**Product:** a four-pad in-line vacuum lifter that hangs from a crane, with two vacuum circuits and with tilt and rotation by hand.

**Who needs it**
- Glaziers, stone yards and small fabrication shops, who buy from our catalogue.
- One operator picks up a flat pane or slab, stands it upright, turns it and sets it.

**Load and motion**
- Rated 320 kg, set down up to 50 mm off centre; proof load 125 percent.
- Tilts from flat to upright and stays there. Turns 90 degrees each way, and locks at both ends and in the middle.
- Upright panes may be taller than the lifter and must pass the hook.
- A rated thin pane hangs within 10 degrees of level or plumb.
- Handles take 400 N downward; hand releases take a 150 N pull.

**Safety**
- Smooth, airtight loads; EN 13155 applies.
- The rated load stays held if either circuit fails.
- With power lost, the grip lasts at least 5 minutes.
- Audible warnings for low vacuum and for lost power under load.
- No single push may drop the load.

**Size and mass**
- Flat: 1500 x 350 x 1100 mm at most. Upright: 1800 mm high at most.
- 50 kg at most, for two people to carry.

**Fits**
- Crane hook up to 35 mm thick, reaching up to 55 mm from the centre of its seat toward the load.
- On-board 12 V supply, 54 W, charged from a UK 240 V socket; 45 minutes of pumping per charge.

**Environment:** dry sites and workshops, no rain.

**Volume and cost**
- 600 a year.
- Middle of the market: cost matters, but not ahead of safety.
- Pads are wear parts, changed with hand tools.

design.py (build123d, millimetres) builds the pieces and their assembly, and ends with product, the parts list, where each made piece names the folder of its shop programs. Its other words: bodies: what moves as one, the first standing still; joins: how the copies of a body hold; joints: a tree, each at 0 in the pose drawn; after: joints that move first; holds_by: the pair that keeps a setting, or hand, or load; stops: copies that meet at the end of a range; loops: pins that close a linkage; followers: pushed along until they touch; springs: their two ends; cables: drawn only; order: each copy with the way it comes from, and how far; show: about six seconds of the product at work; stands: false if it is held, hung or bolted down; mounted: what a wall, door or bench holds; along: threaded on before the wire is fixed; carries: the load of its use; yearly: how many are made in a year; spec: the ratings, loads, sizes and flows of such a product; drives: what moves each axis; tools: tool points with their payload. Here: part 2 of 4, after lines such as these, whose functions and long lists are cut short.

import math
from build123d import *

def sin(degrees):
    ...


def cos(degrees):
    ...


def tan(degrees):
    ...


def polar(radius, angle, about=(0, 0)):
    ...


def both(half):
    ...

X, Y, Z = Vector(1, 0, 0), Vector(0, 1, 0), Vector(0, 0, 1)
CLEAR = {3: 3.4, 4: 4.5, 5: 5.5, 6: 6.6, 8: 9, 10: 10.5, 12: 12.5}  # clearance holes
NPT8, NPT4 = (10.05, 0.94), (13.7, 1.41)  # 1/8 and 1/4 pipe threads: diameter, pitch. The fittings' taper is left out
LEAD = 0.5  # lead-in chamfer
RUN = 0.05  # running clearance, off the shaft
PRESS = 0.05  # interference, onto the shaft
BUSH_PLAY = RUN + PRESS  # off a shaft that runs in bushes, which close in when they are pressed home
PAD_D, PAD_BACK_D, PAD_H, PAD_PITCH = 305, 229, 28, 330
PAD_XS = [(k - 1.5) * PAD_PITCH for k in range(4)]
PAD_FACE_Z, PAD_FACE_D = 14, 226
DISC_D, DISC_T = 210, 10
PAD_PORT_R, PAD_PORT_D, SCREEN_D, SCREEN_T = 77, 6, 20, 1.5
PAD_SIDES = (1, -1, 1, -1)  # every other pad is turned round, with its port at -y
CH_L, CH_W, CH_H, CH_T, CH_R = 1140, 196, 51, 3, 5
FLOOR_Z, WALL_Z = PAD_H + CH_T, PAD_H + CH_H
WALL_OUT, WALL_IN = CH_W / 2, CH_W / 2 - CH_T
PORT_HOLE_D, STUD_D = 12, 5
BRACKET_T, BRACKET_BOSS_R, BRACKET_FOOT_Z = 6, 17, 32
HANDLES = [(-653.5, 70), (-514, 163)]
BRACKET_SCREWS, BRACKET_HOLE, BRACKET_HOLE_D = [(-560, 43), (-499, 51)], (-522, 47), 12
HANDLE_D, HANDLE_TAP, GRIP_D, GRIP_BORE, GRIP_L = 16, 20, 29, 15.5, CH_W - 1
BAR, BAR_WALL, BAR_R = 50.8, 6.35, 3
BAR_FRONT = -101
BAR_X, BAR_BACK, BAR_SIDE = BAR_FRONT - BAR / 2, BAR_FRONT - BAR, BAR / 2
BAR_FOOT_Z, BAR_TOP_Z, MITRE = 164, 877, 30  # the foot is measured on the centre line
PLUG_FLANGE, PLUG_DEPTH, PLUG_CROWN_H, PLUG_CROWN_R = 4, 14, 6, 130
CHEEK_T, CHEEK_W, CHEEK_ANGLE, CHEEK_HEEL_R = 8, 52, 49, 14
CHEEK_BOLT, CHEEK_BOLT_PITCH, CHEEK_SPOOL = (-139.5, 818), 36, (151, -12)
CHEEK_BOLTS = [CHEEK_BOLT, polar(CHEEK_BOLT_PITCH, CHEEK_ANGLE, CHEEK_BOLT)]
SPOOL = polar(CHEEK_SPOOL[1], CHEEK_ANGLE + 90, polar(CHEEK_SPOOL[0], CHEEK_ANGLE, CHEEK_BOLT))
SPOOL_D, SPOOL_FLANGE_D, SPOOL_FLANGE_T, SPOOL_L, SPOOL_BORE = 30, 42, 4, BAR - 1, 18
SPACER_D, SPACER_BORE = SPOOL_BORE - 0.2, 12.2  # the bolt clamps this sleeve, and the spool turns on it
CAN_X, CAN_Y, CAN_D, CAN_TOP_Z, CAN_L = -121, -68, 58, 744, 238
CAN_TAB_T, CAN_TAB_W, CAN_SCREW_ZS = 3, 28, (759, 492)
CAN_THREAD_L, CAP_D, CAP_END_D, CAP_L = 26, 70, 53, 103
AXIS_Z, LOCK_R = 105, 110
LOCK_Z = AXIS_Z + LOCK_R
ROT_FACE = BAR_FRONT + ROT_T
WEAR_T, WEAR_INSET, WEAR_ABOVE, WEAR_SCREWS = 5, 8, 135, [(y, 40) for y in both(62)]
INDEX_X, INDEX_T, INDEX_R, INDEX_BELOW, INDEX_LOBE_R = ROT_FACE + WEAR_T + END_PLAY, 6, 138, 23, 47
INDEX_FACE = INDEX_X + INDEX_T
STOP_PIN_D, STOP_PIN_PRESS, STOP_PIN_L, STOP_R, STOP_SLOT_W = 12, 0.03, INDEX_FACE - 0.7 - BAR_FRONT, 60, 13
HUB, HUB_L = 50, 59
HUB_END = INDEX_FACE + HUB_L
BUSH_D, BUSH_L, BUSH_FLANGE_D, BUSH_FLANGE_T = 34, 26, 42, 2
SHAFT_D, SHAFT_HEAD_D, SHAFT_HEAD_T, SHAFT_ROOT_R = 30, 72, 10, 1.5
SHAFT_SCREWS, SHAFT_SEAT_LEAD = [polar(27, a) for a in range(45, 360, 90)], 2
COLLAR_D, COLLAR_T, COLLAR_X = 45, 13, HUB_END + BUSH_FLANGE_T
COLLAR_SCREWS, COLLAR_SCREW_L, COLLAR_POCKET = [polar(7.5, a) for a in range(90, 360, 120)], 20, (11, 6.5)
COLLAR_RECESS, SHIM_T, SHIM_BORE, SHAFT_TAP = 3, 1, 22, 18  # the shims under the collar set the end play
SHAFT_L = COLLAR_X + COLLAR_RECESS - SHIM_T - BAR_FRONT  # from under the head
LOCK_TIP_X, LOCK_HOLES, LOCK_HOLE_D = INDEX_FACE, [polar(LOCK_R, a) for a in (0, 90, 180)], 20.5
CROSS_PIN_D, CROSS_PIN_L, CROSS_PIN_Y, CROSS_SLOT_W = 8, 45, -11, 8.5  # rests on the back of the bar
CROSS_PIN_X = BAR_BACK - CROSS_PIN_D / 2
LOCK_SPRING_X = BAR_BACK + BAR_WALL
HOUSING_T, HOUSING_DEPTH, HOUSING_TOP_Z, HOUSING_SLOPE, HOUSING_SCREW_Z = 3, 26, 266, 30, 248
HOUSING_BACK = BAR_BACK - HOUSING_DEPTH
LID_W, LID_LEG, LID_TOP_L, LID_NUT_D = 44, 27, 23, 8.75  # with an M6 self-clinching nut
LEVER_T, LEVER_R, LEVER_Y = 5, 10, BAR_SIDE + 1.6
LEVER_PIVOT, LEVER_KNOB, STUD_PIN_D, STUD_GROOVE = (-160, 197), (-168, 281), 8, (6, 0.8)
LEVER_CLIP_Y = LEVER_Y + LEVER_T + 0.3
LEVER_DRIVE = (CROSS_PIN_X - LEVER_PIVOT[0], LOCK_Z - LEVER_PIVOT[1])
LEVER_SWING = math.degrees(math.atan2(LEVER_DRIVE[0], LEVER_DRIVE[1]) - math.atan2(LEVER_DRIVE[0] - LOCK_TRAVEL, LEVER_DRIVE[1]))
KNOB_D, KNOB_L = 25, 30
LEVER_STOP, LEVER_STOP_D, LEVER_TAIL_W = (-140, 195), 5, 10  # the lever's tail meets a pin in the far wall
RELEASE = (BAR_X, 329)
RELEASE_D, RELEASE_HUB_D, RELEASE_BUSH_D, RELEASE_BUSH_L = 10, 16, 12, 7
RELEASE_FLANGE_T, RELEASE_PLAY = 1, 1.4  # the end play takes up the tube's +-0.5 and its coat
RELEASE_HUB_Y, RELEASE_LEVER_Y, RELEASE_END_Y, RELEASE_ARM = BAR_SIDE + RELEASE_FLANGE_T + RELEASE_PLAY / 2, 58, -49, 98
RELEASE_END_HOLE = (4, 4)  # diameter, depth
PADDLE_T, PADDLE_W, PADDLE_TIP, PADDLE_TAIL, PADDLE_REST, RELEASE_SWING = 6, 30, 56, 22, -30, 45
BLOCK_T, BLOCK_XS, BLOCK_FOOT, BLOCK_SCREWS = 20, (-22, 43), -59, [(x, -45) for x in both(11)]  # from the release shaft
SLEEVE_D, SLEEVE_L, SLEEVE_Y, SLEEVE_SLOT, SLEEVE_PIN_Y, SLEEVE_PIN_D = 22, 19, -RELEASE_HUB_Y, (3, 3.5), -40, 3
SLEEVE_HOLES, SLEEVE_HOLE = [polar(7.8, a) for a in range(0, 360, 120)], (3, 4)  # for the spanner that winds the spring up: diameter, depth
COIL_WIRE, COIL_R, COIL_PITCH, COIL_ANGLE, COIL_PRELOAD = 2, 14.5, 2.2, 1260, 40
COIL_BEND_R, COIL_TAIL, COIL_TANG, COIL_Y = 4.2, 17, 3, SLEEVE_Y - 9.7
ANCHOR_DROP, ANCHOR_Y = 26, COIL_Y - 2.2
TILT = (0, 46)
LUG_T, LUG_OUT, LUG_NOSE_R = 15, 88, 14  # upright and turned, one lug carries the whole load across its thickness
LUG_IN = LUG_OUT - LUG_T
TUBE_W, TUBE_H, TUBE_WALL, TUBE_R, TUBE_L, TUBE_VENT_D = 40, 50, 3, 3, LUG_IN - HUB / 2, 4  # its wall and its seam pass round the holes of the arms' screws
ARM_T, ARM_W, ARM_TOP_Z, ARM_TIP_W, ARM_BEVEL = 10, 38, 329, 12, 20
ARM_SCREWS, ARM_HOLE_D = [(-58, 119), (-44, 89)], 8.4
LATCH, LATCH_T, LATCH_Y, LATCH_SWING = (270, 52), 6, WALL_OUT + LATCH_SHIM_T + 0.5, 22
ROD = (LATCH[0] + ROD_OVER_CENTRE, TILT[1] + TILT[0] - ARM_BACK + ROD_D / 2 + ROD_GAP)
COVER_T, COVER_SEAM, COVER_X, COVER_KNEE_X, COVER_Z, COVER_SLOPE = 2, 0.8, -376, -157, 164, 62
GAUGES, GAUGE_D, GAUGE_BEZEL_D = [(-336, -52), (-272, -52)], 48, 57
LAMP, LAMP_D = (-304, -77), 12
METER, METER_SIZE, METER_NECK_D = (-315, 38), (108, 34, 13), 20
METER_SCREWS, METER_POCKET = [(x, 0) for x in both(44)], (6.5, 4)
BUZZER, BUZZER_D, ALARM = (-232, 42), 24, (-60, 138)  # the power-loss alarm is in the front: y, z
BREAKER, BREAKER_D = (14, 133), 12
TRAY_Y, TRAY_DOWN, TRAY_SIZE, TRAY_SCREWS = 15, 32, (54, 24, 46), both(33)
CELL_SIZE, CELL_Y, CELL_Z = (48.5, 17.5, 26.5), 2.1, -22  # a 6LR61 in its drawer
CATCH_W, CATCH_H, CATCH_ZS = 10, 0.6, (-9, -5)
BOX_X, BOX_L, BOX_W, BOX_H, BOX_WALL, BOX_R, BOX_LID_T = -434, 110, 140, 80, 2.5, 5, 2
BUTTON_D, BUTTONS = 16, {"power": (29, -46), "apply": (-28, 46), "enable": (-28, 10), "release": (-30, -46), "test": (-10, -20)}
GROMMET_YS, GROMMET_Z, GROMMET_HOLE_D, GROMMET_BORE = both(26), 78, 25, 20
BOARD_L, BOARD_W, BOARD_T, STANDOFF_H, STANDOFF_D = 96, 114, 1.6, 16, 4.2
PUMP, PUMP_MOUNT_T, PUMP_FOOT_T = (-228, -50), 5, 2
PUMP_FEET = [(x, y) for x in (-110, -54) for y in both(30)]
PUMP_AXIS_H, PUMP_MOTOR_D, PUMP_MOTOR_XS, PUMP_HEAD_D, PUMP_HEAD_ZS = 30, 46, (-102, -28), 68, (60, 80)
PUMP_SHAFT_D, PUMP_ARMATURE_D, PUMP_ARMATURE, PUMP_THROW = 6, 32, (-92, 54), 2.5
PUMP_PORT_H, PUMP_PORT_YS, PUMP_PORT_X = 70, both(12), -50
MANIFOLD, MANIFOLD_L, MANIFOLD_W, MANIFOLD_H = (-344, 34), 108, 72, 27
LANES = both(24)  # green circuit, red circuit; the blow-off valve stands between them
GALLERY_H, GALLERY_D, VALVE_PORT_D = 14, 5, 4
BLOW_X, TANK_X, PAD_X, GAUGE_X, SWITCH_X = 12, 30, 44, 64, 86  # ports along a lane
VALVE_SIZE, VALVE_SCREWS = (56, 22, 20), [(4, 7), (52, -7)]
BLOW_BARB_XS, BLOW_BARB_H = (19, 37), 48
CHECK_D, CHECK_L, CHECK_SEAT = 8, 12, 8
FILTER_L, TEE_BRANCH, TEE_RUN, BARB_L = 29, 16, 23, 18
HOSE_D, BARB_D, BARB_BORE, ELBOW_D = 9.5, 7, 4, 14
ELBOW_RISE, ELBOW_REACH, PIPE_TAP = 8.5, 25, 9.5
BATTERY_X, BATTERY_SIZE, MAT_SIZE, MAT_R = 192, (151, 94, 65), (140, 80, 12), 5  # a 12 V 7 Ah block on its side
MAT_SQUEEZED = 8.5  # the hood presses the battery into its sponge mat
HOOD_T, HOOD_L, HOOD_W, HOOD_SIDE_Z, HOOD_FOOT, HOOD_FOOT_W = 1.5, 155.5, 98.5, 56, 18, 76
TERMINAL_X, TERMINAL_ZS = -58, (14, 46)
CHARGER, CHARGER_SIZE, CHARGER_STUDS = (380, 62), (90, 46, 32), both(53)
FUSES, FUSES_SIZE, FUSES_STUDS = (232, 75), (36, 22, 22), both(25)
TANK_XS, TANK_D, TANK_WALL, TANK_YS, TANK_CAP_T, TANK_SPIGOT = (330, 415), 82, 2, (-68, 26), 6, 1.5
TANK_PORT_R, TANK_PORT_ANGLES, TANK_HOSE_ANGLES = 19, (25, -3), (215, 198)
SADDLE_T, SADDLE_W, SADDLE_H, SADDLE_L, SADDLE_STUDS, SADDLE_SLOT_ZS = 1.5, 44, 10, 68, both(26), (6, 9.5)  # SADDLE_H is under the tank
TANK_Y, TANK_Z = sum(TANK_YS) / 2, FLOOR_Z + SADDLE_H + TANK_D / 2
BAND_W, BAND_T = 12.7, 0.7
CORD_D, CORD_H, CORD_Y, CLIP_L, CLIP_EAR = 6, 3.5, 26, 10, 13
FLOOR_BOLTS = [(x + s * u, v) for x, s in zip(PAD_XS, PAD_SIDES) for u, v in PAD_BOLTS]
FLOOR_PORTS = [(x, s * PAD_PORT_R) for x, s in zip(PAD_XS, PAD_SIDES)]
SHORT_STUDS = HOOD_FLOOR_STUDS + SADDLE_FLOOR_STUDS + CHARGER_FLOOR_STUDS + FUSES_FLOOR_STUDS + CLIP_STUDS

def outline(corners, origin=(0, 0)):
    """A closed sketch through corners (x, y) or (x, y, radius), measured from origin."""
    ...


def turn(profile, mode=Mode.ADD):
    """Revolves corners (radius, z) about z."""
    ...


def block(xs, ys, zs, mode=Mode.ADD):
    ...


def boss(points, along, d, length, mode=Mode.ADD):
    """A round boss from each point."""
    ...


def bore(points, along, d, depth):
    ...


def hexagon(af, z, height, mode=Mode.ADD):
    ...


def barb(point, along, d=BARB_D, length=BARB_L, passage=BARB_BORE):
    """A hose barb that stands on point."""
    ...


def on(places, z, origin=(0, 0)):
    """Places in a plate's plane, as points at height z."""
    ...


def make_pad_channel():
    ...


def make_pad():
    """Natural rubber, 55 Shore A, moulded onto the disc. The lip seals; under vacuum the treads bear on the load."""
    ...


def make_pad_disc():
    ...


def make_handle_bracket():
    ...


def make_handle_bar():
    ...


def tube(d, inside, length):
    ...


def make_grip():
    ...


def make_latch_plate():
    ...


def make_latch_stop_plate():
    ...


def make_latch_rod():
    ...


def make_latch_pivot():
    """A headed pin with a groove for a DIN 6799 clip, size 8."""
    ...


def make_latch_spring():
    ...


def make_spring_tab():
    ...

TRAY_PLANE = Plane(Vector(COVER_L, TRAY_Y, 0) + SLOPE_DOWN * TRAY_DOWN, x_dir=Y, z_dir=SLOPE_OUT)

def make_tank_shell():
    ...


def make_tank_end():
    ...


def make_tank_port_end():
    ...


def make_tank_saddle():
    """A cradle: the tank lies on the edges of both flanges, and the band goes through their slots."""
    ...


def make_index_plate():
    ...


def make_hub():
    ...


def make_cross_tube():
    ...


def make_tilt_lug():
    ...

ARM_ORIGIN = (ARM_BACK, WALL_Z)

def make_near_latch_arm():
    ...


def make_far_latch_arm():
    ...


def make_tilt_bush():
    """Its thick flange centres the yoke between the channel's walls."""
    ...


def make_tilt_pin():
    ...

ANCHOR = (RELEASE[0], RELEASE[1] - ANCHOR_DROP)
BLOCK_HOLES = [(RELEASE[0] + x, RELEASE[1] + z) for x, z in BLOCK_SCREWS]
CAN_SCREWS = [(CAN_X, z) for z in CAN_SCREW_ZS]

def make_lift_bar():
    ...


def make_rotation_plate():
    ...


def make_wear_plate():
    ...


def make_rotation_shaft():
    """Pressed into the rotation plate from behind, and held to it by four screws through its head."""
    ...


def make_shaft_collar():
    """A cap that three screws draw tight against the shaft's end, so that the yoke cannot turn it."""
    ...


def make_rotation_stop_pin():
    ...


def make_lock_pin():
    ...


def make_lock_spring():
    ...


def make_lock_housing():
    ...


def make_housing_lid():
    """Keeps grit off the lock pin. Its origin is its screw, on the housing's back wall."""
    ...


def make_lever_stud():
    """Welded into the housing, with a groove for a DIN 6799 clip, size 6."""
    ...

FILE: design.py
def make_rotation_lever():
    knob, drive = Vector(LEVER_KNOB) - Vector(LEVER_PIVOT), Vector(LEVER_DRIVE)
    stop = Vector(LEVER_STOP) - Vector(LEVER_PIVOT)
    tail = stop.rotate(Axis.Z, -LEVER_SWING - math.degrees(math.asin((LEVER_TAIL_W + LEVER_STOP_D) / 2 / stop.length)))
    with BuildPart() as part:
        with BuildSketch():
            SlotCenterPoint(knob / 2, knob, 2 * LEVER_R)
            SlotCenterPoint(drive / 2, drive, 2 * LEVER_R - 1)
            SlotCenterPoint(tail / 2, tail, LEVER_TAIL_W)
            SlotCenterPoint(drive, drive + drive.normalized() * 1.5, CROSS_SLOT_W, mode=Mode.SUBTRACT)
        extrude(amount=LEVER_T)
        bore([(0, 0, 0)], Z, STUD_PIN_D, LEVER_T)
        bore([knob], Z, CLEAR[8], LEVER_T)
    return part.part


def make_release_shaft():
    """Its z is the product's y."""
    r, hub, end = (RELEASE_D - BUSH_PLAY) / 2, RELEASE_HUB_D / 2, RELEASE_LEVER_Y + LEVER_T
    with BuildPart() as part:
        turn([(0, RELEASE_END_Y), (r - LEAD, RELEASE_END_Y), (r, RELEASE_END_Y + LEAD), (r, RELEASE_HUB_Y), (hub, RELEASE_HUB_Y), (hub, RELEASE_LEVER_Y),
              (r, RELEASE_LEVER_Y), (r, end - LEAD), (r - LEAD, end), (0, end)])
        bore([(-r, 0, SLEEVE_PIN_Y)], X, SLEEVE_PIN_D, RELEASE_D)
        bore([(0, 0, RELEASE_END_Y)], Z, *RELEASE_END_HOLE)
    return part.part


def make_release_lever():
    with BuildPart() as part:
        with BuildSketch():
            SlotCenterPoint((0, RELEASE_ARM / 2), (0, 0), 2 * LEVER_R)
        extrude(amount=LEVER_T)
        bore([(0, 0, 0)], Z, RELEASE_D + 0.2, LEVER_T)
        bore([(0, RELEASE_ARM, 0)], Z, CLEAR[8], LEVER_T)
    return part.part


def make_release_paddle():
    with BuildPart() as part:
        with BuildSketch():
            with Locations(((PADDLE_TIP - PADDLE_TAIL) / 2, 0)):
                RectangleRounded(PADDLE_TIP + PADDLE_TAIL, PADDLE_W, 3)
        extrude(amount=PADDLE_T)
    return part.part


def make_paddle_stop():
    """A roof under the paddle: the blade rests on one slope, and the tail lands on the other."""
    under, pulled = RELEASE_HUB_D / 2 + PADDLE_T, PADDLE_REST + RELEASE_SWING
    ridge = polar(under / cos(RELEASE_SWING / 2), (PADDLE_REST + pulled) / 2 - 90)
    eaves = [(x, ridge[1] + (x - ridge[0]) * tan(angle)) for x, angle in zip(BLOCK_XS, (pulled, PADDLE_REST))]
    with BuildPart() as part:
        extrude(outline([(BLOCK_XS[0], BLOCK_FOOT, 2), (BLOCK_XS[1], BLOCK_FOOT, 2), (*eaves[1], 2), (*ridge, 4), (*eaves[0], 2)]), BLOCK_T)
        bore(on(BLOCK_SCREWS, 0), Z, CLEAR[5], BLOCK_T)
    return part.part


def make_spring_collar():
    """Pinned to the release shaft. The slot in its back takes the tang of the return spring."""
    with BuildPart() as part:
        boss([(0, 0, 0)], Z, SLEEVE_D, SLEEVE_L)
        chamfer(part.edges().filter_by(GeomType.CIRCLE), LEAD)
        bore([(0, 0, 0)], Z, RELEASE_D, SLEEVE_L)
        block(both(SLEEVE_D), both(SLEEVE_SLOT[0] / 2), (0, SLEEVE_SLOT[1]), Mode.SUBTRACT)
        bore([(0, -SLEEVE_D / 2, SLEEVE_Y - SLEEVE_PIN_Y)], Y, SLEEVE_PIN_D, SLEEVE_D)
        bore(on(SLEEVE_HOLES, SLEEVE_L), -Z, *SLEEVE_HOLE)
    return part.part


COIL_LEAD_IN = math.sqrt(ANCHOR_DROP**2 - (COIL_R + COIL_BEND_R) ** 2)
COIL_HEADING = math.degrees(math.acos((COIL_R + COIL_BEND_R) / ANCHOR_DROP))
COIL_END = COIL_HEADING - 90 + COIL_ANGLE  # where the coils end, about the shaft
COIL_H = COIL_PITCH * COIL_ANGLE / 360
TANG_BEND = 90 + math.degrees(math.asin(COIL_BEND_R / (COIL_R - COIL_BEND_R)))  # points the tang at the shaft
TANG_ANGLE = COIL_END + TANG_BEND - 90


def make_return_spring():
    """A torsion spring: its hook goes round the anchor bolt, and its tang into the collar. The coils are drawn as one ring"""
    hook, start, end = (0, -ANCHOR_DROP), polar(COIL_R, COIL_HEADING - 90), Vector(*polar(COIL_R, COIL_END), -COIL_H)
    with BuildPart() as part:
        with BuildLine() as wire:
            tail = Line((COIL_TAIL, hook[1] - COIL_BEND_R), (0, hook[1] - COIL_BEND_R))
            bend = JernArc(tail @ 1, tail % 1, COIL_BEND_R, COIL_HEADING - 180)
            Line(bend @ 1, start)
            tang = JernArc(end, polar(1, COIL_END + 90), COIL_BEND_R, TANG_BEND)
            Line(tang @ 1, tang @ 1 + tang % 1 * COIL_TANG)
        for leg in Wire.combine(wire.edges()):
            with BuildSketch(Plane(leg @ 0, z_dir=leg % 0)):
                Circle(COIL_WIRE / 2)
            sweep(path=leg)
        w = COIL_WIRE / 2 + 0.02
        turn([(COIL_R - w, w), (COIL_R + w, w), (COIL_R + w, -COIL_H - w), (COIL_R - w, -COIL_H - w)])
    return part.part


def make_cheek():
    top, foot = CHEEK_HEEL_R, CHEEK_HEEL_R - CHEEK_W
    with BuildPart() as part:
        with BuildSketch():
            add(outline([(-17, top, CHEEK_HEEL_R), (-1, foot, 34), (CHEEK_SPOOL[0], foot), (CHEEK_SPOOL[0], top)]))
            with Locations(CHEEK_SPOOL):
                Circle(CHEEK_W / 2)
        extrude(amount=CHEEK_T)
        bore([(0, 0, 0), (CHEEK_BOLT_PITCH, 0, 0)], Z, CLEAR[10], CHEEK_T)
        bore(on([CHEEK_SPOOL], 0), Z, CLEAR[12], CHEEK_T)
    return part.part


def make_lift_spool():
    flange, end = SPOOL_FLANGE_D / 2, SPOOL_L / 2
    half = [(SPOOL_BORE / 2, end), (flange - LEAD, end), (flange, end - LEAD), (flange, end - SPOOL_FLANGE_T), (SPOOL_D / 2, end - SPOOL_FLANGE_T)]
    with BuildPart() as part:
        turn(half + [(r, -z) for r, z in half[::-1]])
    return part.part


def make_spool_sleeve():
    with BuildPart() as part:
        Cylinder(SPACER_D / 2, BAR)
        chamfer(part.edges().filter_by(GeomType.CIRCLE), LEAD)
        bore([(0, 0, -BAR / 2)], Z, SPACER_BORE, BAR)
    return part.part


# ======== Standard parts: a screw's origin is the face that bears, and its shank points to -z

HEX = {3: (5.5, 2), 5: (8, 3.5), 6: (10, 4), 10: (16, 6.4), 12: (18, 7.5)}  # across flats, height of the head
NYLOC = {3: (2.4, 4), 5: (4.7, 6.2), 10: (8.4, 11.4), 12: (10.8, 14.4)}  # height of the hexagon, overall
ROUND_HEADS = {"ISO7380": {3: (5.7, 1.65), 5: (9.5, 2.75), 6: (10.5, 3.3), 8: (14, 4.4)}, "ISO7045": {3: (5.6, 2.4), 6: (12, 4.6)},
               "ISO4762": {3: (5.5, 3), 5: (8.5, 5), 6: (10, 6)}, "ISO10642": {3: (6.72, 1.86), 5: (11.2, 3.1), 8: (17.92, 4.96)}}
KEYS = {3: 2, 5: 3, 6: 4, 8: 5}


def shank(d, length, top=0):
    tip = min(0.12 * d, 0.6)
    turn([(0, top), (d / 2, top), (d / 2, tip - length), (d / 2 - tip, -length), (0, -length)])


def bevelled_hexagon(af, z, height):
    hexagon(af, z, height)
    edge = 0.062 * af
    for end, way in ((z, 1), (z + height, -1)):
        turn([(af / 2, end), (af, end), (af, end + way * edge * 6.4)], Mode.SUBTRACT)


def make_hex_bolt(d, length, flange=0):
    af, height = HEX[d]
    with BuildPart() as part:
        bevelled_hexagon(af, bool(flange), height)
        if flange:
            boss([(0, 0, 0)], Z, flange, 1.2)
        shank(d, length)
    return part.part


def make_screw(standard, d, length):
    head, height = ROUND_HEADS[standard][d]
    r = head / 2
    profiles = {"ISO7380": [(0, 0), (r, 0), (r, 0.15 * height), (0.9 * r, 0.4 * height), (0.42 * r, height), (0, height)],
                "ISO7045": [(0, 0), (r, 0), (r, 0.45 * height), (0.6 * r, height), (0, height)],
                "ISO4762": [(0, 0), (r, 0), (r, 0.9 * height), (0.9 * r, height), (0, height)],
                "ISO10642": [(0, -height), (d / 2, -height), (r, 0), (0, 0)]}
    top = 0 if standard == "ISO10642" else height
    with BuildPart() as part:
        turn(profiles[standard])
        shank(d, length)
        if standard == "ISO7045":
            for arms in ((0.5 * r, 0.1 * r), (0.1 * r, 0.5 * r)):
                block(both(arms[0]), both(arms[1]), (top / 2, top), Mode.SUBTRACT)
        else:
            hexagon(KEYS[d] * 0.9, top, -0.6 * height, Mode.SUBTRACT)
    return part.part


def make_nut(d, af, height, collar=0):
    with BuildPart() as part:
        bevelled_hexagon(af, 0, height) if d <= 12 and af < 19 else hexagon(af, 0, height)
        if collar:
            turn([(0, height), (0.47 * af, height), (0.4 * af, collar), (0, collar)])
        bore([(0, 0, 0)], Z, d, max(height, collar))
    return part.part


def make_lock_nut(d):
    return make_nut(d, HEX[d][0], *NYLOC[d])


def make_e_clip(groove, d, t):
    with BuildPart() as part:
        with BuildSketch():
            Circle(d / 2)
            Circle(groove / 2, mode=Mode.SUBTRACT)
            Rectangle(d, 0.85 * groove, align=(Align.MIN, Align.CENTER), mode=Mode.SUBTRACT)
        extrude(amount=t)
    return part.part


def make_spring_pin(d, length):
    """ISO 8752, as it sits in its hole. Free, it is 0.3 to 0.8 larger; its slit is left out."""
    with BuildPart() as part:
        boss([(0, 0, 0)], Z, d + 0.02, length)
        chamfer(part.edges().filter_by(GeomType.CIRCLE), d / 10)
        bore([(0, 0, 0)], Z, 0.6 * d, length)
    return part.part


def make_dowel(d, length):
    """ISO 2338 m6, for a reamed hole."""
    with BuildPart() as part:
        boss([(0, 0, 0)], Z, d + 0.015, length)
        chamfer(part.edges().filter_by(GeomType.CIRCLE), LEAD)
    return part.part


def make_stud(length):
    with BuildPart() as part:
        turn([(0, 0), (STUD_D / 2, 0), (STUD_D / 2, length - 0.6), (STUD_D / 2 - 0.6, length), (0, length)])
    return part.part


def make_flanged_bush(inside, d, length, flange, t):
    """The flange stands on z = 0, and the sleeve points to -z."""
    with BuildPart() as part:
        turn([(inside / 2, t - length), (d / 2, t - length), (d / 2, 0), (flange / 2, 0), (flange / 2, t), (inside / 2, t)])
    return part.part


# ======== Bought mouldings and units

def make_tube_plug(mitre):
    """The square one is crowned."""
    inside, stretch = BAR - 2 * BAR_WALL + PRESS, 1 / cos(mitre)
    with BuildPart() as part:
        end = -PLUG_DEPTH - inside / 2 * tan(mitre)
        block(both(inside / 2 - 1.5), both(inside / 2 - 1.5), (end, inside))
        for rib in (1, 5, 9):  # ribs, drawn as the tube bends them back
            block(both(inside / 2), both(inside / 2), (end + rib, end + rib + 1.2))
        block(both(inside / 2 - 3), both(inside / 2 - 3), (-BAR, inside), Mode.SUBTRACT)
        face = Plane((0, 0, 0), x_dir=(cos(mitre), 0, -sin(mitre)), z_dir=(sin(mitre), 0, cos(mitre)))
        split(bisect_by=face, keep=Keep.BOTTOM)
        with BuildSketch(face):
            RectangleRounded((BAR - 1) * stretch - 2 * PLUG_FLANGE * tan(mitre), BAR - 1, BAR_R)
        extrude(amount=PLUG_FLANGE if mitre else PLUG_CROWN_H + 1, taper=12)
        if not mitre:
            with Locations((0, 0, PLUG_CROWN_H - PLUG_CROWN_R)):
                Sphere(PLUG_CROWN_R, rotation=(0, 90, 0), mode=Mode.INTERSECT)
    return part.part


def make_canister():
    """Its origin is the middle of its closed top, and its tab lies toward +y."""
    r, back, neck = CAN_D / 2, -BAR_SIDE - CAN_Y, CAN_THREAD_L - CAN_L
    top, bottom = (z - CAN_TOP_Z for z in CAN_SCREW_ZS)
    with BuildPart() as part:
        tab = outline([(-CAN_TAB_W / 2, bottom - 10, 7), (CAN_TAB_W / 2, bottom - 10, 7), (CAN_TAB_W / 2, top + 11, 7), (-CAN_TAB_W / 2, top + 11, 7)])
        extrude(Plane.XZ.offset(-back) * tab, CAN_TAB_T)
        for zs in ((-40, -8), (neck + 6, neck + 38)):
            block(both(CAN_TAB_W / 2 - 4), (r - 4, back - 1), zs)
        turn([(0, 0), (r, 0, 6), (r, -CAN_L), (0, -CAN_L)])
        turn([(0, -2), (r - 2, -2, 4), (r - 2, neck + 6), (r - 5, neck + 2), (r - 5, -CAN_L), (0, -CAN_L)], Mode.SUBTRACT)
        bore([(0, back, z) for z in (top, bottom)], -Y, CLEAR[6], CAN_TAB_T)
    return part.part


def make_canister_cap():
    r, end, collar, neck = CAP_D / 2, CAP_END_D / 2, -30, -44
    with BuildPart() as part:
        turn([(CAN_D / 2, 0), (r, 0, 1), (r, collar, 4), (end, neck, 4), (end, -CAP_L, 5), (0, -CAP_L), (0, 2 - CAP_L), (end - 2, 2 - CAP_L, 3), (end - 2, neck + 1),
              (end - 2, -CAN_THREAD_L), (CAN_D / 2, -CAN_THREAD_L)])
        turn([(r, -2.5), (r - 0.8, -3.5), (r, -4.5)], Mode.SUBTRACT)  # sets off the bead at its rim
    return part.part


def make_knob():
    with BuildPart() as part:
        turn([(0, 0), (8, 0), (KNOB_D / 2, KNOB_L / 2, 20), (KNOB_D / 2, KNOB_L, 10), (0, KNOB_L)])
        bore([(0, 0, 0)], Z, 8, 16)
    return part.part


def make_screen():
    with BuildPart() as part:
        with BuildSketch():
            Circle(SCREEN_D / 2)
            with GridLocations(2.6, 2.6, 3, 3):  # the mesh is far finer
                Rectangle(2, 2, mode=Mode.SUBTRACT)
        extrude(amount=SCREEN_T)
    return part.part


PIPE_L = 6  # a 1/8 NPT fitting is hand tight at 3.3 mm, and is drawn in three turns further
PAD_PIPE_L = PIPE_L + CH_T  # a pad's passes the floor first


def make_elbow(stem=PIPE_L):
    """1/8 NPT swivel elbow. Its barb points along x."""
    with BuildPart() as part:
        hexagon(ELBOW_D - 1, 1, 3)
        boss([(0, 0, 3)], Z, ELBOW_D - 2, ELBOW_RISE + 3)
        boss([(0, 0, 1)], -Z, NPT8[0], stem + 1)
        barb((ELBOW_REACH - BARB_L - 2, 0, ELBOW_RISE), X, length=BARB_L + 2)
        bore([(0, 0, -stem)], Z, BARB_BORE, stem + ELBOW_RISE + 2.5)
        bore([(0, 0, ELBOW_RISE)], X, BARB_BORE, ELBOW_REACH)
    return part.part


def make_pipe_plug():
    with BuildPart() as part:
        boss([(0, 0, 0)], -Z, NPT8[0], PIPE_L)
        hexagon(5, 0, -4, Mode.SUBTRACT)
    return part.part


def make_gauge_nipple():
    with BuildPart() as part:
        hexagon(7, 0, 4)
        boss([(0, 0, 0)], -Z, 5, 5)
        barb((0, 0, 4), Z, 3.6, 10, 2)
        bore([(0, 0, -5)], Z, 2, 10)
    return part.part


def make_check_valve():
    """A press-in cartridge. Air passes toward +z, the pump's side."""
    r = (CHECK_D + 0.03) / 2
    with BuildPart() as part:
        turn([(2, 0), (r, 0), (r, CHECK_L - 0.6), (r - 0.6, CHECK_L), (2, CHECK_L)])
    return part.part


def make_filter():
    """Air flows along x, through a square body with a hexagon bowl."""
    middle = FILTER_L / 2
    with BuildPart() as part:
        with BuildSketch(Plane((middle, 0, 12))):
            RegularPolygon(9.5, 6, major_radius=False)
        extrude(amount=14)
        block((2.5, FILTER_L - 2.5), both(10), both(10))
        boss([(middle, 0, 10)], Z, 17, 21)
        boss([(-PIPE_L, 0, 0)], X, NPT8[0], FILTER_L + 2 * PIPE_L)
        bore([(-PIPE_L, 0, 0)], X, 5, FILTER_L + 2 * PIPE_L)
    return part.part


def make_tee():
    """A female 1/8 NPT run tee along x, with its branch along z."""
    with BuildPart() as part:
        block((0, TEE_RUN), both(8), both(8))
        barb((TEE_RUN, 0, 0), X)
        barb((TEE_BRANCH, 0, 8), Z)
        bore([(0, 0, 0)], X, NPT8[0], PIPE_L + 2)
        bore([(0, 0, 0)], X, BARB_BORE, TEE_RUN)
        bore([(TEE_BRANCH, 0, 0)], Z, BARB_BORE, 8)
    return part.part


def valve_body(ports):
    length, width, height = VALVE_SIZE
    block((0, length), both(width / 2), (0, height))
    bore(on(VALVE_SCREWS, 0), Z, CLEAR[3], height)
    bore([(x, 0, 0) for x in ports], Z, VALVE_PORT_D, height / 2)


def make_control_valve():
    """3/2 way, latching: it stays where its last pulse left it, with or without power.

    The apply coil joins pads and tank. The release coil shuts the tank off, and joins the pads to the blow-off gallery, which is open to the air.
    """
    with BuildPart() as part:
        valve_body((BLOW_X, TANK_X, PAD_X))
        bore([(TANK_X - 2, 0, 8)], X, VALVE_PORT_D + 1, PAD_X - TANK_X + 4)
        for coil in ((13, 28), (29, 44)):
            block(coil, both(10), (VALVE_SIZE[2], 38))
        block((7, 13), (-9, 1), (24, 34))  # socket
    return part.part


def make_blow_off_valve():
    """5/2 way, with a spring. The pump's outlet always leads to the blow-off gallery.

    Unpowered, the silencer vents that gallery and the pump draws on the tanks; powered, the pump draws through the silencer and blows into the pads.
    """
    with BuildPart() as part:
        valve_body((BLOW_X, TANK_X))
        block((8, 44), both(VALVE_SIZE[1] / 2), (VALVE_SIZE[2], 56))
        for x in BLOW_BARB_XS:
            barb((x, -VALVE_SIZE[1] / 2, BLOW_BARB_H), -Y)
        boss([(15, 0, 56)], Z, 10, 7)  # silencer
        block((2, 8), (-9, 1), (37, 47))  # socket
    return part.part


SWITCH_H, ADAPTER_H = 62, 16


def make_switch_adapter():
    """1/8 NPT male to 1/4 NPT female"""
    with BuildPart() as part:
        hexagon(17, 1, ADAPTER_H - 1)
        boss([(0, 0, 1)], -Z, NPT8[0], PIPE_L + 1)
        bore([(0, 0, ADAPTER_H)], -Z, NPT4[0], PIPE_TAP)
        bore([(0, 0, ADAPTER_H)], -Z, GALLERY_D, ADAPTER_H + PIPE_L)
    return part.part


def make_vacuum_switch():
    """A sensing can on a 1/4 NPT stem, with two microswitches on top, each on its setting screw: one for the pump and one for the warning."""
    with BuildPart() as part:
        hexagon(17, 1, 7)
        boss([(0, 0, 1)], -Z, NPT4[0], 8)
        turn([(0, 8), (15, 8, 3), (15, 39), (0, 39)])
        block(both(17), both(11), (39, 41))
        block(both(17), both(1), (41, SWITCH_H - 6))
        for y in both(6):
            with BuildSketch(Plane((0, y, 41))):
                RegularPolygon(6.35 / 2, 6, major_radius=False)
            extrude(amount=4)
            block(both(15), (y - 5, y + 5), (45, SWITCH_H - 3))
            boss([(x, y, SWITCH_H - 3) for x in (-11, 0, 11)], Z, 5, 3)
        bore([(0, 0, -7)], Z, 4, 12)
    return part.part


def make_pump_motor():
    with BuildPart() as part:
        boss([(PUMP_MOTOR_XS[0], 0, PUMP_AXIS_H)], X, PUMP_MOTOR_D, PUMP_MOTOR_XS[1] - PUMP_MOTOR_XS[0])
        fillet(part.edges().filter_by(GeomType.CIRCLE).sort_by(Axis.X)[0], 3)
        boss([(PUMP_MOTOR_XS[0], 0, PUMP_AXIS_H)], -X, 14, 3)
        bore([(PUMP_MOTOR_XS[0] - 1, 0, PUMP_AXIS_H)], X, PUMP_SHAFT_D + RUN, PUMP_MOTOR_XS[1] - PUMP_MOTOR_XS[0] + 1)
        bore([(PUMP_ARMATURE[0] - 0.2, 0, PUMP_AXIS_H)], X, PUMP_ARMATURE_D + 1, PUMP_ARMATURE[1] + 0.4)
    return part.part


def make_pump_rotor():
    """Armature, shaft and eccentric. A 5 mm stroke on a 52 mm diaphragm gives 32 L/min at 3000 rpm."""
    with BuildPart() as part:
        boss([(PUMP_MOTOR_XS[0], 0, PUMP_AXIS_H)], X, PUMP_SHAFT_D, 6 - PUMP_MOTOR_XS[0])
        boss([(PUMP_ARMATURE[0], 0, PUMP_AXIS_H)], X, PUMP_ARMATURE_D, PUMP_ARMATURE[1])
        boss([(-4, 0, PUMP_AXIS_H + PUMP_THROW)], X, 26, 8)
    return part.part


PUMP_EARS = [(x, y) for x in both(26) for y in both(26)]


def pump_flange(z0, z1):
    with BuildSketch(Plane.XY.offset(z0)) as sketch:
        Circle(PUMP_HEAD_D / 2)
        with Locations(*PUMP_EARS):
            Circle(6)
    extrude(sketch.sketch, z1 - z0)


def make_pump_body():
    """The crank case with its bent foot."""
    rear, half = PUMP_MOTOR_XS[1], PUMP_FEET[-1][1]
    with BuildPart() as part:
        extrude(Plane.XZ * outline([(rear, 6, 6), (-rear, 6, 10), (-rear, 54), (rear, 54)]), 26, both=True)
        pump_flange(54, PUMP_HEAD_ZS[0])
        with BuildSketch():
            with Locations(((PUMP_FEET[0][0] - 12) / 2, 0)):
                Rectangle(-12 - PUMP_FEET[0][0], 36)
            for x in sorted({x for x, _ in PUMP_FEET}):
                SlotCenterPoint((x, 0), (x, half), 14)
            with Locations(*PUMP_FEET):
                Circle(CLEAR[5] / 2, mode=Mode.SUBTRACT)
        extrude(amount=PUMP_FOOT_T)
        block((-22, -12), both(18), (PUMP_FOOT_T, 6))
        bore([(rear, 0, PUMP_AXIS_H)], X, 40, -2 * rear - 8)
    return part.part


def make_pump_head():
    with BuildPart() as part:
        pump_flange(*PUMP_HEAD_ZS)
        boss(on(PUMP_EARS, PUMP_HEAD_ZS[1]), Z, 7, 2.5)  # the four head screws
        boss([(0, 0, PUMP_HEAD_ZS[1])], Z, PUMP_HEAD_D - 18, 2)
        for y in PUMP_PORT_YS:
            barb((PUMP_PORT_X + BARB_L + 2, y, PUMP_PORT_H), -X, length=BARB_L + 2)
    return part.part


GAUGE_DEPTH, GAUGE_PORT_Z = 28, -42


def make_gauge_case():
    r, dial = GAUGE_BEZEL_D / 2, GAUGE_D / 2 - 1
    with BuildPart() as part:
        turn([(0, 1), (dial, 1), (dial, 3), (dial - 1, 3), (dial - 1, 6), (r, 6, 4), (r, 0), (GAUGE_D / 2, 0), (GAUGE_D / 2, -GAUGE_DEPTH), (0, -GAUGE_DEPTH)])
        block(both(5), both(5), (GAUGE_PORT_Z - 4, -GAUGE_DEPTH))
        barb((0, 5, GAUGE_PORT_Z), Y, 3.6, 12, 2)
    return part.part


def make_gauge_dial():
    r = GAUGE_D / 2 - 1
    with BuildPart() as part:
        boss([(0, 0, 1)], Z, 2 * r, 2)
        with BuildSketch(Plane.XY.offset(3)):
            with PolarLocations(r - 4, 11, start_angle=-135, angular_range=270, endpoint=True):
                Rectangle(5, 0.8)
        extrude(amount=-0.4, mode=Mode.SUBTRACT)
        with BuildSketch(Plane.XY.offset(3)):
            Circle(2.5)
            Rectangle(r - 8, 1.4, rotation=-135, align=(Align.MIN, Align.CENTER))
        extrude(amount=1)
    return part.part


def panel_part(bezel, d, depth):
    """A part that goes into a panel's hole from above, and is held by a nut. bezel: its corners above the panel."""
    with BuildPart() as part:
        turn([*bezel, (d / 2, 0), (d / 2, -depth), (0, -depth)])
    return part.part


BUTTON_DEPTH, LAMP_DEPTH, BUZZER_DEPTH, METER_DEPTH = 28, 22, 11, 14


def make_button():
    return panel_part([(0, 3), (6, 3, 1), (6, 1.5), (6.6, 1.5), (6.6, 2.2), (9, 2.2), (10.5, 0.6), (10.5, 0)], BUTTON_D, BUTTON_DEPTH)


def make_lift_lamp():
    return panel_part([(0, 8), (6, 8, 4.5), (6, 3), (9, 3, 1), (9, 0)], LAMP_D, LAMP_DEPTH)


def make_buzzer():
    return panel_part([(0, 1), (2.5, 1), (2.5, 4), (16, 4, 2.5), (16, 0)], BUZZER_D, BUZZER_DEPTH)


def make_battery_gauge():
    with BuildPart() as part:
        with BuildSketch():
            RectangleRounded(*METER_SIZE[:2], 9)
        extrude(amount=METER_SIZE[2])
        fillet(part.edges().group_by(Axis.Z)[-1], 5)
        with BuildSketch(Plane.XY.offset(METER_SIZE[2])):
            with GridLocations(9, 0, 8, 1):  # the row of lights
                Rectangle(6, 10)
        extrude(amount=-0.6, mode=Mode.SUBTRACT)
        boss([(0, 0, 0)], -Z, METER_NECK_D, METER_DEPTH)
        bore(on(METER_SCREWS, 0), Z, CLEAR[3], METER_SIZE[2])
        bore(on(METER_SCREWS, METER_SIZE[2]), -Z, *METER_POCKET)
    return part.part


BREAKER_L = 30


def make_breaker():
    with BuildPart() as part:
        block(both(14), both(7), (-BREAKER_L, 0))
        boss([(0, 0, 0)], Z, BREAKER_D, 9)
        boss([(0, 0, 9)], Z, 5, 6)
    return part.part


def make_breaker_boot():
    with BuildPart() as part:
        turn([(BREAKER_D / 2, 0), (9, 0), (9, 5), (7.5, 8), (4, 21, 2.5), (0, 21), (0, 14), (3, 14), (3, 8), (BREAKER_D / 2 - 1, 7.5), (BREAKER_D / 2, 7)])
    return part.part


def make_battery_tray():
    length, width, depth = TRAY_SIZE
    with BuildPart() as part:
        with BuildSketch():
            RectangleRounded(length + 22, width + 6, 3)
            with Locations(*[(x, 0) for x in TRAY_SCREWS]):
                Circle(CLEAR[3] / 2, mode=Mode.SUBTRACT)
        extrude(amount=2)
        block(both(length / 2), both(width / 2), (-depth, 0))
        block(both(length / 2 - 1), both(width / 2 - 1), (2 - depth, 2), Mode.SUBTRACT)
        block(both(CATCH_W / 2 + 0.2), (-width / 2, 0), (CATCH_ZS[0] - 0.2, CATCH_ZS[1] + 0.1), Mode.SUBTRACT)  # window for the drawer's catch
    return part.part

def make_tray_drawer():
    length, width, depth = TRAY_SIZE
    with BuildPart() as part:
        block(both(length / 2 - 1.1), both(width / 2 - 1.1), (2.2 - depth, 2))
        block(both(length / 2), both(width / 2), (2, 3.5))
        wall = 1.1 - width / 2
        extrude(Plane.YZ * outline([(wall, CATCH_ZS[0]), (wall, CATCH_ZS[1]), (wall - CATCH_H, CATCH_ZS[1])]), CATCH_W / 2, both=True)
        block(both(10), (-width / 2 + 3, -width / 2 + 7), (0, 3.5), Mode.SUBTRACT)  # for a fingernail
        block(both(CELL_SIZE[0] / 2), (CELL_Y - CELL_SIZE[1] / 2, width), [CELL_Z + z for z in both(CELL_SIZE[2] / 2 + 0.1)], Mode.SUBTRACT)
    return part.part


def make_buzzer_battery():
    length, width, height = CELL_SIZE
    with BuildPart() as part:
        block((-length / 2, length / 2 - 2.5), both(width / 2), both(height / 2))
        fillet(part.edges().filter_by(Axis.X), 2)
        for z, d in zip(both(6.35), (5.7, 8.5)):  # snap terminals
            boss([(length / 2 - 2.5, 0, z)], X, d, 2.5)
    return part.part


def make_grommet():
    r, hole = GROMMET_BORE / 2, GROMMET_HOLE_D / 2
    with BuildPart() as part:
        turn([(r, 2), (hole + 1.2, 2), (hole + 1.2, 0), (hole, 0), (hole, -BOX_WALL), (hole + 0.8, -BOX_WALL), (hole - 0.5, -BOX_WALL - 2), (r, -BOX_WALL - 2)])
    return part.part


def make_battery():
    length, width, height = BATTERY_SIZE
    with BuildPart() as part:
        block(both(length / 2), both(width / 2), (0, height))
        fillet(part.edges(), 3)
        for z in TERMINAL_ZS:  # 6.3 mm blades
            block([TERMINAL_X + u for u in both(0.4)], (width / 2, width / 2 + 9), (z - 3.15, z + 3.15))
    return part.part


def make_battery_terminal():
    """An insulated receptacle for a 6.3 mm blade, which enters along y."""
    with BuildPart() as part:
        block(both(3), (0, 17), both(5))
        block(both((0.8 - PRESS) / 2), (0, 9), both(3.15), Mode.SUBTRACT)
    return part.part


CONNECTOR_L = 44


def make_charge_connector():
    with BuildPart() as part:
        turn([(0, 0), (2, 0), (2.5, 6), (5.5, 7, 1), (5.5, 26, 8), (3, CONNECTOR_L), (0, CONNECTOR_L)])
    return part.part


def make_clip(d, ys, height):
    """Grips hoses or a cord along x, which snap in from above. Its ear goes on a stud."""
    with BuildPart() as part:
        block(both(CLIP_L / 2), (min(ys) - d / 2 - 1.5, d / 2 + 1.5), (0, height + 0.4 * d))
        with BuildSketch():
            SlotCenterPoint((0, (CLIP_EAR + CLIP_L / 2) / 2), (0, CLIP_EAR), CLIP_L)
        extrude(amount=SADDLE_T)
        bore([(-CLIP_L / 2, y, height) for y in ys], X, d, CLIP_L)
        bore([(0, CLIP_EAR, 0)], Z, CLEAR[5], SADDLE_T)
    return part.part


def cased_unit(size, studs):
    """A moulded case with an ear at each end."""
    length, width, height = size
    with BuildPart() as part:
        with BuildSketch():
            RectangleRounded(length, width, 5)
        extrude(amount=height)
        fillet(part.edges().group_by(Axis.Z)[-1], 3)
        with BuildSketch():
            SlotCenterPoint((0, 0), (studs[1], 0), 14)
        extrude(amount=SADDLE_T)
        bore([(x, 0, 0) for x in studs], Z, CLEAR[5], SADDLE_T)
    return part.part


def make_charger():
    return cased_unit(CHARGER_SIZE, CHARGER_STUDS)


def make_fuse_block():
    return cased_unit(FUSES_SIZE, FUSES_STUDS)


def make_mains_plug():
    """BS 1363, lying on its side with its pins along x."""
    with BuildPart() as part:
        body = outline([(-24, 0, 4), (24, 0, 4), (24, 14, 6), (11, 30, 6), (-11, 30, 6), (-24, 14, 6)])
        extrude(Plane.YZ.offset(-14) * body, 30)
        for y in both(11.1):
            block((16, 33.7), (y - 3.2, y + 3.2), (3, 7))
        block((16, 38.7), both(2), (19, 27))
        boss([(-14, 0, 9)], -X, 11, 14)
    return part.part


def make_band_clamp():
    """A worm-drive band round a tank and through the slots of its saddle."""
    r, half, under = TANK_D / 2, SADDLE_W / 2, SADDLE_SLOT_ZS[1] - SADDLE_H - TANK_D / 2
    touch = math.degrees(math.atan2(under, half) + math.acos(r / math.hypot(half, under)))
    with BuildPart() as part:
        with BuildSketch() as inside:
            Circle(r)
            x, y = polar(r, touch)
            Polygon((-x, y), (-half, under), (half, under), (x, y), align=None)
        with BuildSketch() as band:
            offset(inside.sketch, BAND_T)
            add(inside.sketch, mode=Mode.SUBTRACT)
        extrude(band.sketch, BAND_W / 2, both=True)
        block(both(9), (r + 0.1, r + 5), both(7.5))
        boss([(-10, r + 5.5, 0)], X, 9, 20)
        with BuildSketch(Plane((10, r + 5.5, 0), z_dir=X)) as head:
            RegularPolygon(4, 6, major_radius=False)
        extrude(head.sketch, 6)
    return part.part


# ======== Places

def at(point, up=Z, along=None):
    """A piece's origin on point, its z toward up, and its x toward along."""
    return Location(Plane(Vector(point), x_dir=along, z_dir=up))


def side(place, y, angle=0):
    """A flat piece as in the side view: from the face at y, its thickness points to -y."""
    return Pos(place[0], y, place[1]) * Rot(90, 0, 0) * Rot(0, 0, angle)


def facing(place, y):
    """At a place of the side view, with z pointing outward from the middle plane."""
    return at((place[0], y, place[1]), Y * math.copysign(1, y), X)


def on_axis(x, y=0, z=0, up=X):
    """Across the rotation axis: a plate's x is the product's y, and its y is up."""
    return at((x, y, AXIS_Z + z), up, Y)


def slant(angle):
    return Vector(cos(angle), 0, sin(angle))


def inward(place, y):
    return facing(place, y) * Rot(180, 0, 0)


CHEEK_OUT, BRACKET_OUT, ARM_OUT, LATCH_OUT = BAR_SIDE + CHEEK_T, WALL_OUT + BRACKET_T, LUG_OUT + ARM_T, LATCH_Y + LATCH_T
SIDES = both(1)
BATTERY_Z = FLOOR_Z + MAT_SQUEEZED
TERMINALS = [(BATTERY_X + TERMINAL_X, BATTERY_SIZE[1] / 2, BATTERY_Z + z) for z in TERMINAL_ZS]
GALLERY_Z = FLOOR_Z + GALLERY_H
LANE_YS = [MANIFOLD[1] + y for y in LANES]
TEE_X = MANIFOLD[0] + MANIFOLD_L + FILTER_L
TANK_PORTS = [polar(TANK_PORT_R, a, (x, TANK_Z)) for x, a in zip(TANK_XS, TANK_PORT_ANGLES)]
PAD_ELBOW_ANGLES, BLOCK_ELBOW_ANGLE = (0, 116, 200, 180), 45
PAD_ELBOWS = [at((x, y, FLOOR_Z), Z, polar(1, a)) for (x, y), a in zip(FLOOR_PORTS, PAD_ELBOW_ANGLES)]
TANK_ELBOWS = [at((x, TANK_YS[0], z), -Y, slant(a)) for (x, z), a in zip(TANK_PORTS, TANK_HOSE_ANGLES)]
BLOCK_ELBOWS = [at((MANIFOLD[0] + TANK_X, MANIFOLD[1] + s * MANIFOLD_W / 2, GALLERY_Z), Y * s, slant(BLOCK_ELBOW_ANGLE)) for s in SIDES]
VALVE_SCREW_PLACES = [(MANIFOLD[0] + x, lane + y) for lane in (*LANE_YS, MANIFOLD[1]) for x, y in VALVE_SCREWS]
TRAY_PLACE = Pos(COVER_X, 0, COVER_Z) * Location(TRAY_PLANE)
COVER_UNDER = COVER_Z - COVER_T
PANEL_BUTTONS = [(BOX_X + x, y) for x, y in BUTTONS.values()]
COLLAR_PIN_WAY = slant(TANG_ANGLE + 90)

if __name__ == "__main__":
    pad, disc, screen, elbow, pad_elbow, terminal = make_pad(), make_pad_disc(), make_screen(), make_elbow(), make_elbow(PAD_PIPE_L), make_battery_terminal()
    long_3, nut_3, washer_5, cord_clip = make_screw("ISO7045", 3, 10), make_lock_nut(3), tube(10, 5.3, 1), make_clip(CORD_D - 0.3, [0], CORD_H)
    bracket, handle_bar, grip = make_handle_bracket(), make_handle_bar(), make_grip()
    pivot, latch_spring, tab = make_latch_pivot(), make_latch_spring(), make_spring_tab()
    shell, tank_end_, port_end, saddle, band = make_tank_shell(), make_tank_end(), make_tank_port_end(), make_tank_saddle(), make_band_clamp()
    lug, cross_tube, tilt_bush, cheek, knob = make_tilt_lug(), make_cross_tube(), make_tilt_bush(), make_cheek(), make_knob()
    hub_bush = make_flanged_bush(SHAFT_D, BUSH_D + PRESS, BUSH_L, BUSH_FLANGE_D, BUSH_FLANGE_T)
    release_bush = make_flanged_bush(RELEASE_D, RELEASE_BUSH_D + PRESS, RELEASE_BUSH_L, 18, RELEASE_FLANGE_T)
    clinch_nut, standoff, pump_mount = make_flanged_bush(5, 6.4, 2.9, 8.7, 2), tube(STANDOFF_D, 3, STANDOFF_H), tube(14, 5, PUMP_MOUNT_T)
    check_valve, control_valve, vacuum_switch, line_filter, tee, nipple = make_check_valve(), make_control_valve(), make_vacuum_switch(), make_filter(), make_tee(), make_gauge_nipple()
    adapter = make_switch_adapter()
    gauge_case, gauge_dial, gauge_ring, button, buzzer, grommet = make_gauge_case(), make_gauge_dial(), tube(56, GAUGE_D, 5), make_button(), make_buzzer(), make_grommet()
    button_nut, buzzer_nut, spacer_nut = make_nut(BUTTON_D, 19, 3), make_nut(BUZZER_D, 28, 4), make_nut(5, 8, 4.7)
    nut_5, nut_10, thin_nut = make_lock_nut(5), make_lock_nut(10), make_nut(5, 8, 2.5)
    washer_10, washer_12, tilt_washer = tube(20, 10.5, 2), tube(24, 13, 2.5), tube(25, 10.5, 4)
    bolt_10, tilt_bolt, pivot_clip = make_hex_bolt(10, 90), make_hex_bolt(10, 20), make_e_clip(8, 16, 1)
    short_stud, pump_stud, block_stud = make_stud(12), make_stud(25), make_stud(40)
    button_3, button_5, short_5, button_6, short_6 = (make_screw("ISO7380", d, length) for d, length in ((3, 8), (5, 12), (5, 10), (6, 12), (6, 10)))
    button_8, short_8, long_5 = (make_screw("ISO7380", d, length) for d, length in ((8, 20), (8, 16), (5, 16)))
    sunk_3, sunk_5, sunk_8 = (make_screw("ISO10642", d, length) for d, length in ((3, 12), (5, 16), (8, 20)))
    cap_3, cap_5, cap_6 = (make_screw("ISO4762", d, length) for d, length in ((3, 25), (5, 25), (6, COLLAR_SCREW_L)))
    pan_3, meter_screw, pan_6 = (make_screw("ISO7045", d, length) for d, length in ((3, 6), (3, 16), (6, 10)))

    assembly = Compound(children=[
        # ---- lift frame
        facing(SPOOL, 0) * make_lift_spool(),  # Lift spool-1
        facing(SPOOL, 0) * make_spool_sleeve(),  # Spool sleeve-1
        Pos(BAR_X, 0, BAR_FOOT_Z) * make_lift_bar(),  # Lift bar-1
        Pos(BAR_X, 0, BAR_TOP_Z) * make_tube_plug(0),  # Top plug-1
        Pos(BAR_X, 0, BAR_FOOT_Z) * Rot(0, 180, 0) * make_tube_plug(MITRE),  # Foot plug-1
        *[side(CHEEK_BOLT, y, CHEEK_ANGLE) * cheek for y in (-BAR_SIDE, CHEEK_OUT)],  # Cheek
        *[facing(p, s * CHEEK_OUT) * washer_10 for s in SIDES for p in CHEEK_BOLTS],  # Cheek washer
        *[facing(p, -CHEEK_OUT - 2) * bolt_10 for p in CHEEK_BOLTS],  # Cheek bolt
        *[facing(p, CHEEK_OUT + 2) * nut_10 for p in CHEEK_BOLTS],  # Cheek nut
        *[facing(SPOOL, s * CHEEK_OUT) * washer_12 for s in SIDES],  # Spool washer
        facing(SPOOL, -CHEEK_OUT - 2.5) * make_hex_bolt(12, 90),  # Spool bolt-1
        facing(SPOOL, CHEEK_OUT + 2.5) * make_lock_nut(12),  # Spool nut-1
        Pos(CAN_X, CAN_Y, CAN_TOP_Z) * make_canister(),  # Canister-1
        Pos(CAN_X, CAN_Y, CAN_TOP_Z - CAN_L + CAN_THREAD_L) * make_canister_cap(),  # Canister cap-1
        *[facing(p, -BAR_SIDE - CAN_TAB_T) * pan_6 for p in CAN_SCREWS],  # Canister screw
        on_axis(BAR_FRONT) * make_rotation_plate(),  # Rotation plate-1
        on_axis(BAR_FRONT) * make_rotation_shaft(),  # Rotation shaft-1
        *[on_axis(BAR_FRONT - SHAFT_HEAD_T, y, z, -X) * button_8 for y, z in SHAFT_SCREWS],  # Shaft screw
        on_axis(BAR_FRONT, 0, STOP_R) * make_rotation_stop_pin(),  # Rotation stop pin-1
        on_axis(ROT_FACE) * make_wear_plate(),  # Wear plate-1
        *[on_axis(ROT_FACE + WEAR_T - 0.5, y, z) * sunk_5 for y, z in WEAR_SCREWS],  # Wear plate screw
        on_axis(COLLAR_X) * make_shaft_collar(),  # Shaft collar-1
        on_axis(BAR_FRONT + SHAFT_L) * tube(SHAFT_D - BUSH_PLAY, SHIM_BORE, SHIM_T),  # Collar shim-1
        *[on_axis(COLLAR_X + COLLAR_T - COLLAR_POCKET[1], y, z) * cap_6 for y, z in COLLAR_SCREWS],  # Collar screw
        # ---- rotation lock
        Pos(BAR_BACK, 0, LOCK_Z) * make_lock_housing(),  # Lock housing-1
        Pos(HOUSING_BACK + HOUSING_T, 0, HOUSING_SCREW_Z) * make_housing_lid(),  # Housing lid-1
        at((HOUSING_BACK, 0, HOUSING_SCREW_Z), -X) * make_hex_bolt(6, 12, flange=14),  # Lid screw-1
        at((HOUSING_BACK + 2 * HOUSING_T, 0, HOUSING_SCREW_Z), X) * make_flanged_bush(6, LID_NUT_D, 4.9, 11, 4),  # Lid nut-1
        inward(LEVER_PIVOT, -BAR_SIDE) * make_lever_stud(),  # Lever stud-1
        facing(LEVER_STOP, BAR_SIDE - 8) * make_spring_pin(LEVER_STOP_D, 16),  # Lever stop pin-1
        facing(LEVER_PIVOT, BAR_SIDE) * tube(16, 8.4, 1.6),  # Lever washer-1
        facing(LEVER_PIVOT, LEVER_CLIP_Y + 0.05) * make_e_clip(6, 12, 0.7),  # Lever clip-1
        side(LEVER_PIVOT, LEVER_Y + LEVER_T) * make_rotation_lever(),  # Rotation lever-1
        on_axis(LOCK_TIP_X, 0, LOCK_R) * make_lock_pin(),  # Lock pin-1
        on_axis(LOCK_SPRING_X, 0, LOCK_R) * make_lock_spring(),  # Lock spring-1
        at((CROSS_PIN_X, CROSS_PIN_Y, LOCK_Z), Y) * make_dowel(CROSS_PIN_D, CROSS_PIN_L),  # Cross pin-1
        # ---- tilt release
        *[facing(RELEASE, s * BAR_SIDE) * release_bush for s in SIDES],  # Release bush
        at((RELEASE[0], 0, RELEASE[1]), Y, COLLAR_PIN_WAY) * make_release_shaft(),  # Release shaft-1
        side(RELEASE, RELEASE_LEVER_Y + LEVER_T) * make_release_lever(),  # Release lever-1
        at((RELEASE[0], RELEASE_LEVER_Y - 0.5 - PADDLE_W / 2, RELEASE[1]), slant(PADDLE_REST + 90), slant(PADDLE_REST)) * Pos(0, 0, -RELEASE_HUB_D / 2 - PADDLE_T) * make_release_paddle(),  # Release paddle-1
        side(RELEASE, BAR_SIDE + BLOCK_T) * make_paddle_stop(),  # Paddle stop-1
        *[facing(p, BAR_SIDE + BLOCK_T) * cap_5 for p in BLOCK_HOLES],  # Paddle stop screw
        side(RELEASE, SLEEVE_Y, TANG_ANGLE) * make_spring_collar(),  # Spring collar-1
        at(Vector(RELEASE[0], SLEEVE_PIN_Y, RELEASE[1]) - COLLAR_PIN_WAY * 10, COLLAR_PIN_WAY) * make_spring_pin(SLEEVE_PIN_D, 20),  # Collar pin-1
        side(RELEASE, COIL_Y) * make_return_spring(),  # Return spring-1
        facing(ANCHOR, -BAR_SIDE) * make_nut(6, 10, 5.2),  # Anchor nut-1
        facing(ANCHOR, ANCHOR_Y) * make_hex_bolt(6, 20, flange=14),  # Anchor bolt-1
        *[facing(p, y + LEVER_T) * knob for p, y in ((LEVER_KNOB, LEVER_Y), ((RELEASE[0], RELEASE[1] + RELEASE_ARM), RELEASE_LEVER_Y))],  # Knob
        *[inward(p, y) * short_8 for p, y in ((LEVER_KNOB, LEVER_Y), ((RELEASE[0], RELEASE[1] + RELEASE_ARM), RELEASE_LEVER_Y))],  # Knob screw
        # ---- yoke
        on_axis(INDEX_X) * make_index_plate(),  # Index plate-1
        on_axis(INDEX_FACE) * make_hub(),  # Hub-1
        *[on_axis(x, up=way) * hub_bush for x, way in ((INDEX_FACE, -X), (HUB_END, X))],  # Hub bush
        *[at((INDEX_FACE + TUBE_W / 2, y, AXIS_Z), -Y, X) * cross_tube for y in (-HUB / 2, LUG_IN)],  # Cross tube
        *[side(TILT, y) * lug for y in (-LUG_IN, LUG_OUT)],  # Tilt lug
        *[facing(TILT, s * LUG_OUT) * tilt_bush for s in SIDES],  # Tilt bush
        side(ARM_ORIGIN, -LUG_OUT) * make_near_latch_arm(),  # Near latch arm-1
        side(ARM_ORIGIN, ARM_OUT) * make_far_latch_arm(),  # Far latch arm-1
        *[facing(ARM_SCREWS[0], s * ARM_OUT) * sunk_8 for s in SIDES],  # Upper arm screw
        *[facing(ARM_SCREWS[1], s * ARM_OUT) * button_8 for s in SIDES],  # Lower arm screw
        # ---- channel and pads
        Pos(0, 0, PAD_H) * make_pad_channel(),  # Pad channel-1
        facing(TILT, 0) * make_tilt_pin(),  # Tilt pin-1
        *[facing(TILT, s * WALL_OUT) * tilt_washer for s in SIDES],  # Tilt washer
        *[facing(TILT, s * (WALL_OUT + 4)) * tilt_bolt for s in SIDES],  # Tilt bolt
        *[at((x, 0, 0), Z, X * s) * pad for x, s in zip(PAD_XS, PAD_SIDES)],  # Pad
        *[at((x, 0, PAD_H - DISC_T), Z, X * s) * disc for x, s in zip(PAD_XS, PAD_SIDES)],  # Pad disc
        *[Pos(p) * screen for p in on(FLOOR_PORTS, PAD_FACE_Z)],  # Pad screen
        *[Pos(p) * button_6 for p in on(FLOOR_BOLTS, FLOOR_Z)],  # Pad bolt
        *[place * pad_elbow for place in PAD_ELBOWS],  # Pad elbow
        *[Pos(p) * short_stud for p in on(SHORT_STUDS, PAD_H)],  # Floor stud
        *[Pos(p) * nut_5 for p in on(SHORT_STUDS, FLOOR_Z + HOOD_T)],  # Floor nut
        # ---- handles
        *[side(BRACKET_SCREWS[1], y) * bracket for y in (-WALL_OUT, BRACKET_OUT)],  # Handle bracket
        *[inward(p, s * WALL_IN) * short_6 for s in SIDES for p in BRACKET_SCREWS],  # Bracket screw
        *[facing(p, 0) * handle_bar for p in HANDLES],  # Handle bar
        *[side(p, GRIP_L / 2) * grip for p in HANDLES],  # Grip
        *[facing(p, s * BRACKET_OUT) * button_8 for s in SIDES for p in HANDLES],  # Handle screw
        # ---- tilt latch
        side(LATCH, -LATCH_Y) * make_latch_plate(),  # Latch plate-1
        side(LATCH, LATCH_OUT) * make_latch_stop_plate(),  # Latch stop plate-1
        facing(ROD, 0) * make_latch_rod(),  # Latch rod-1
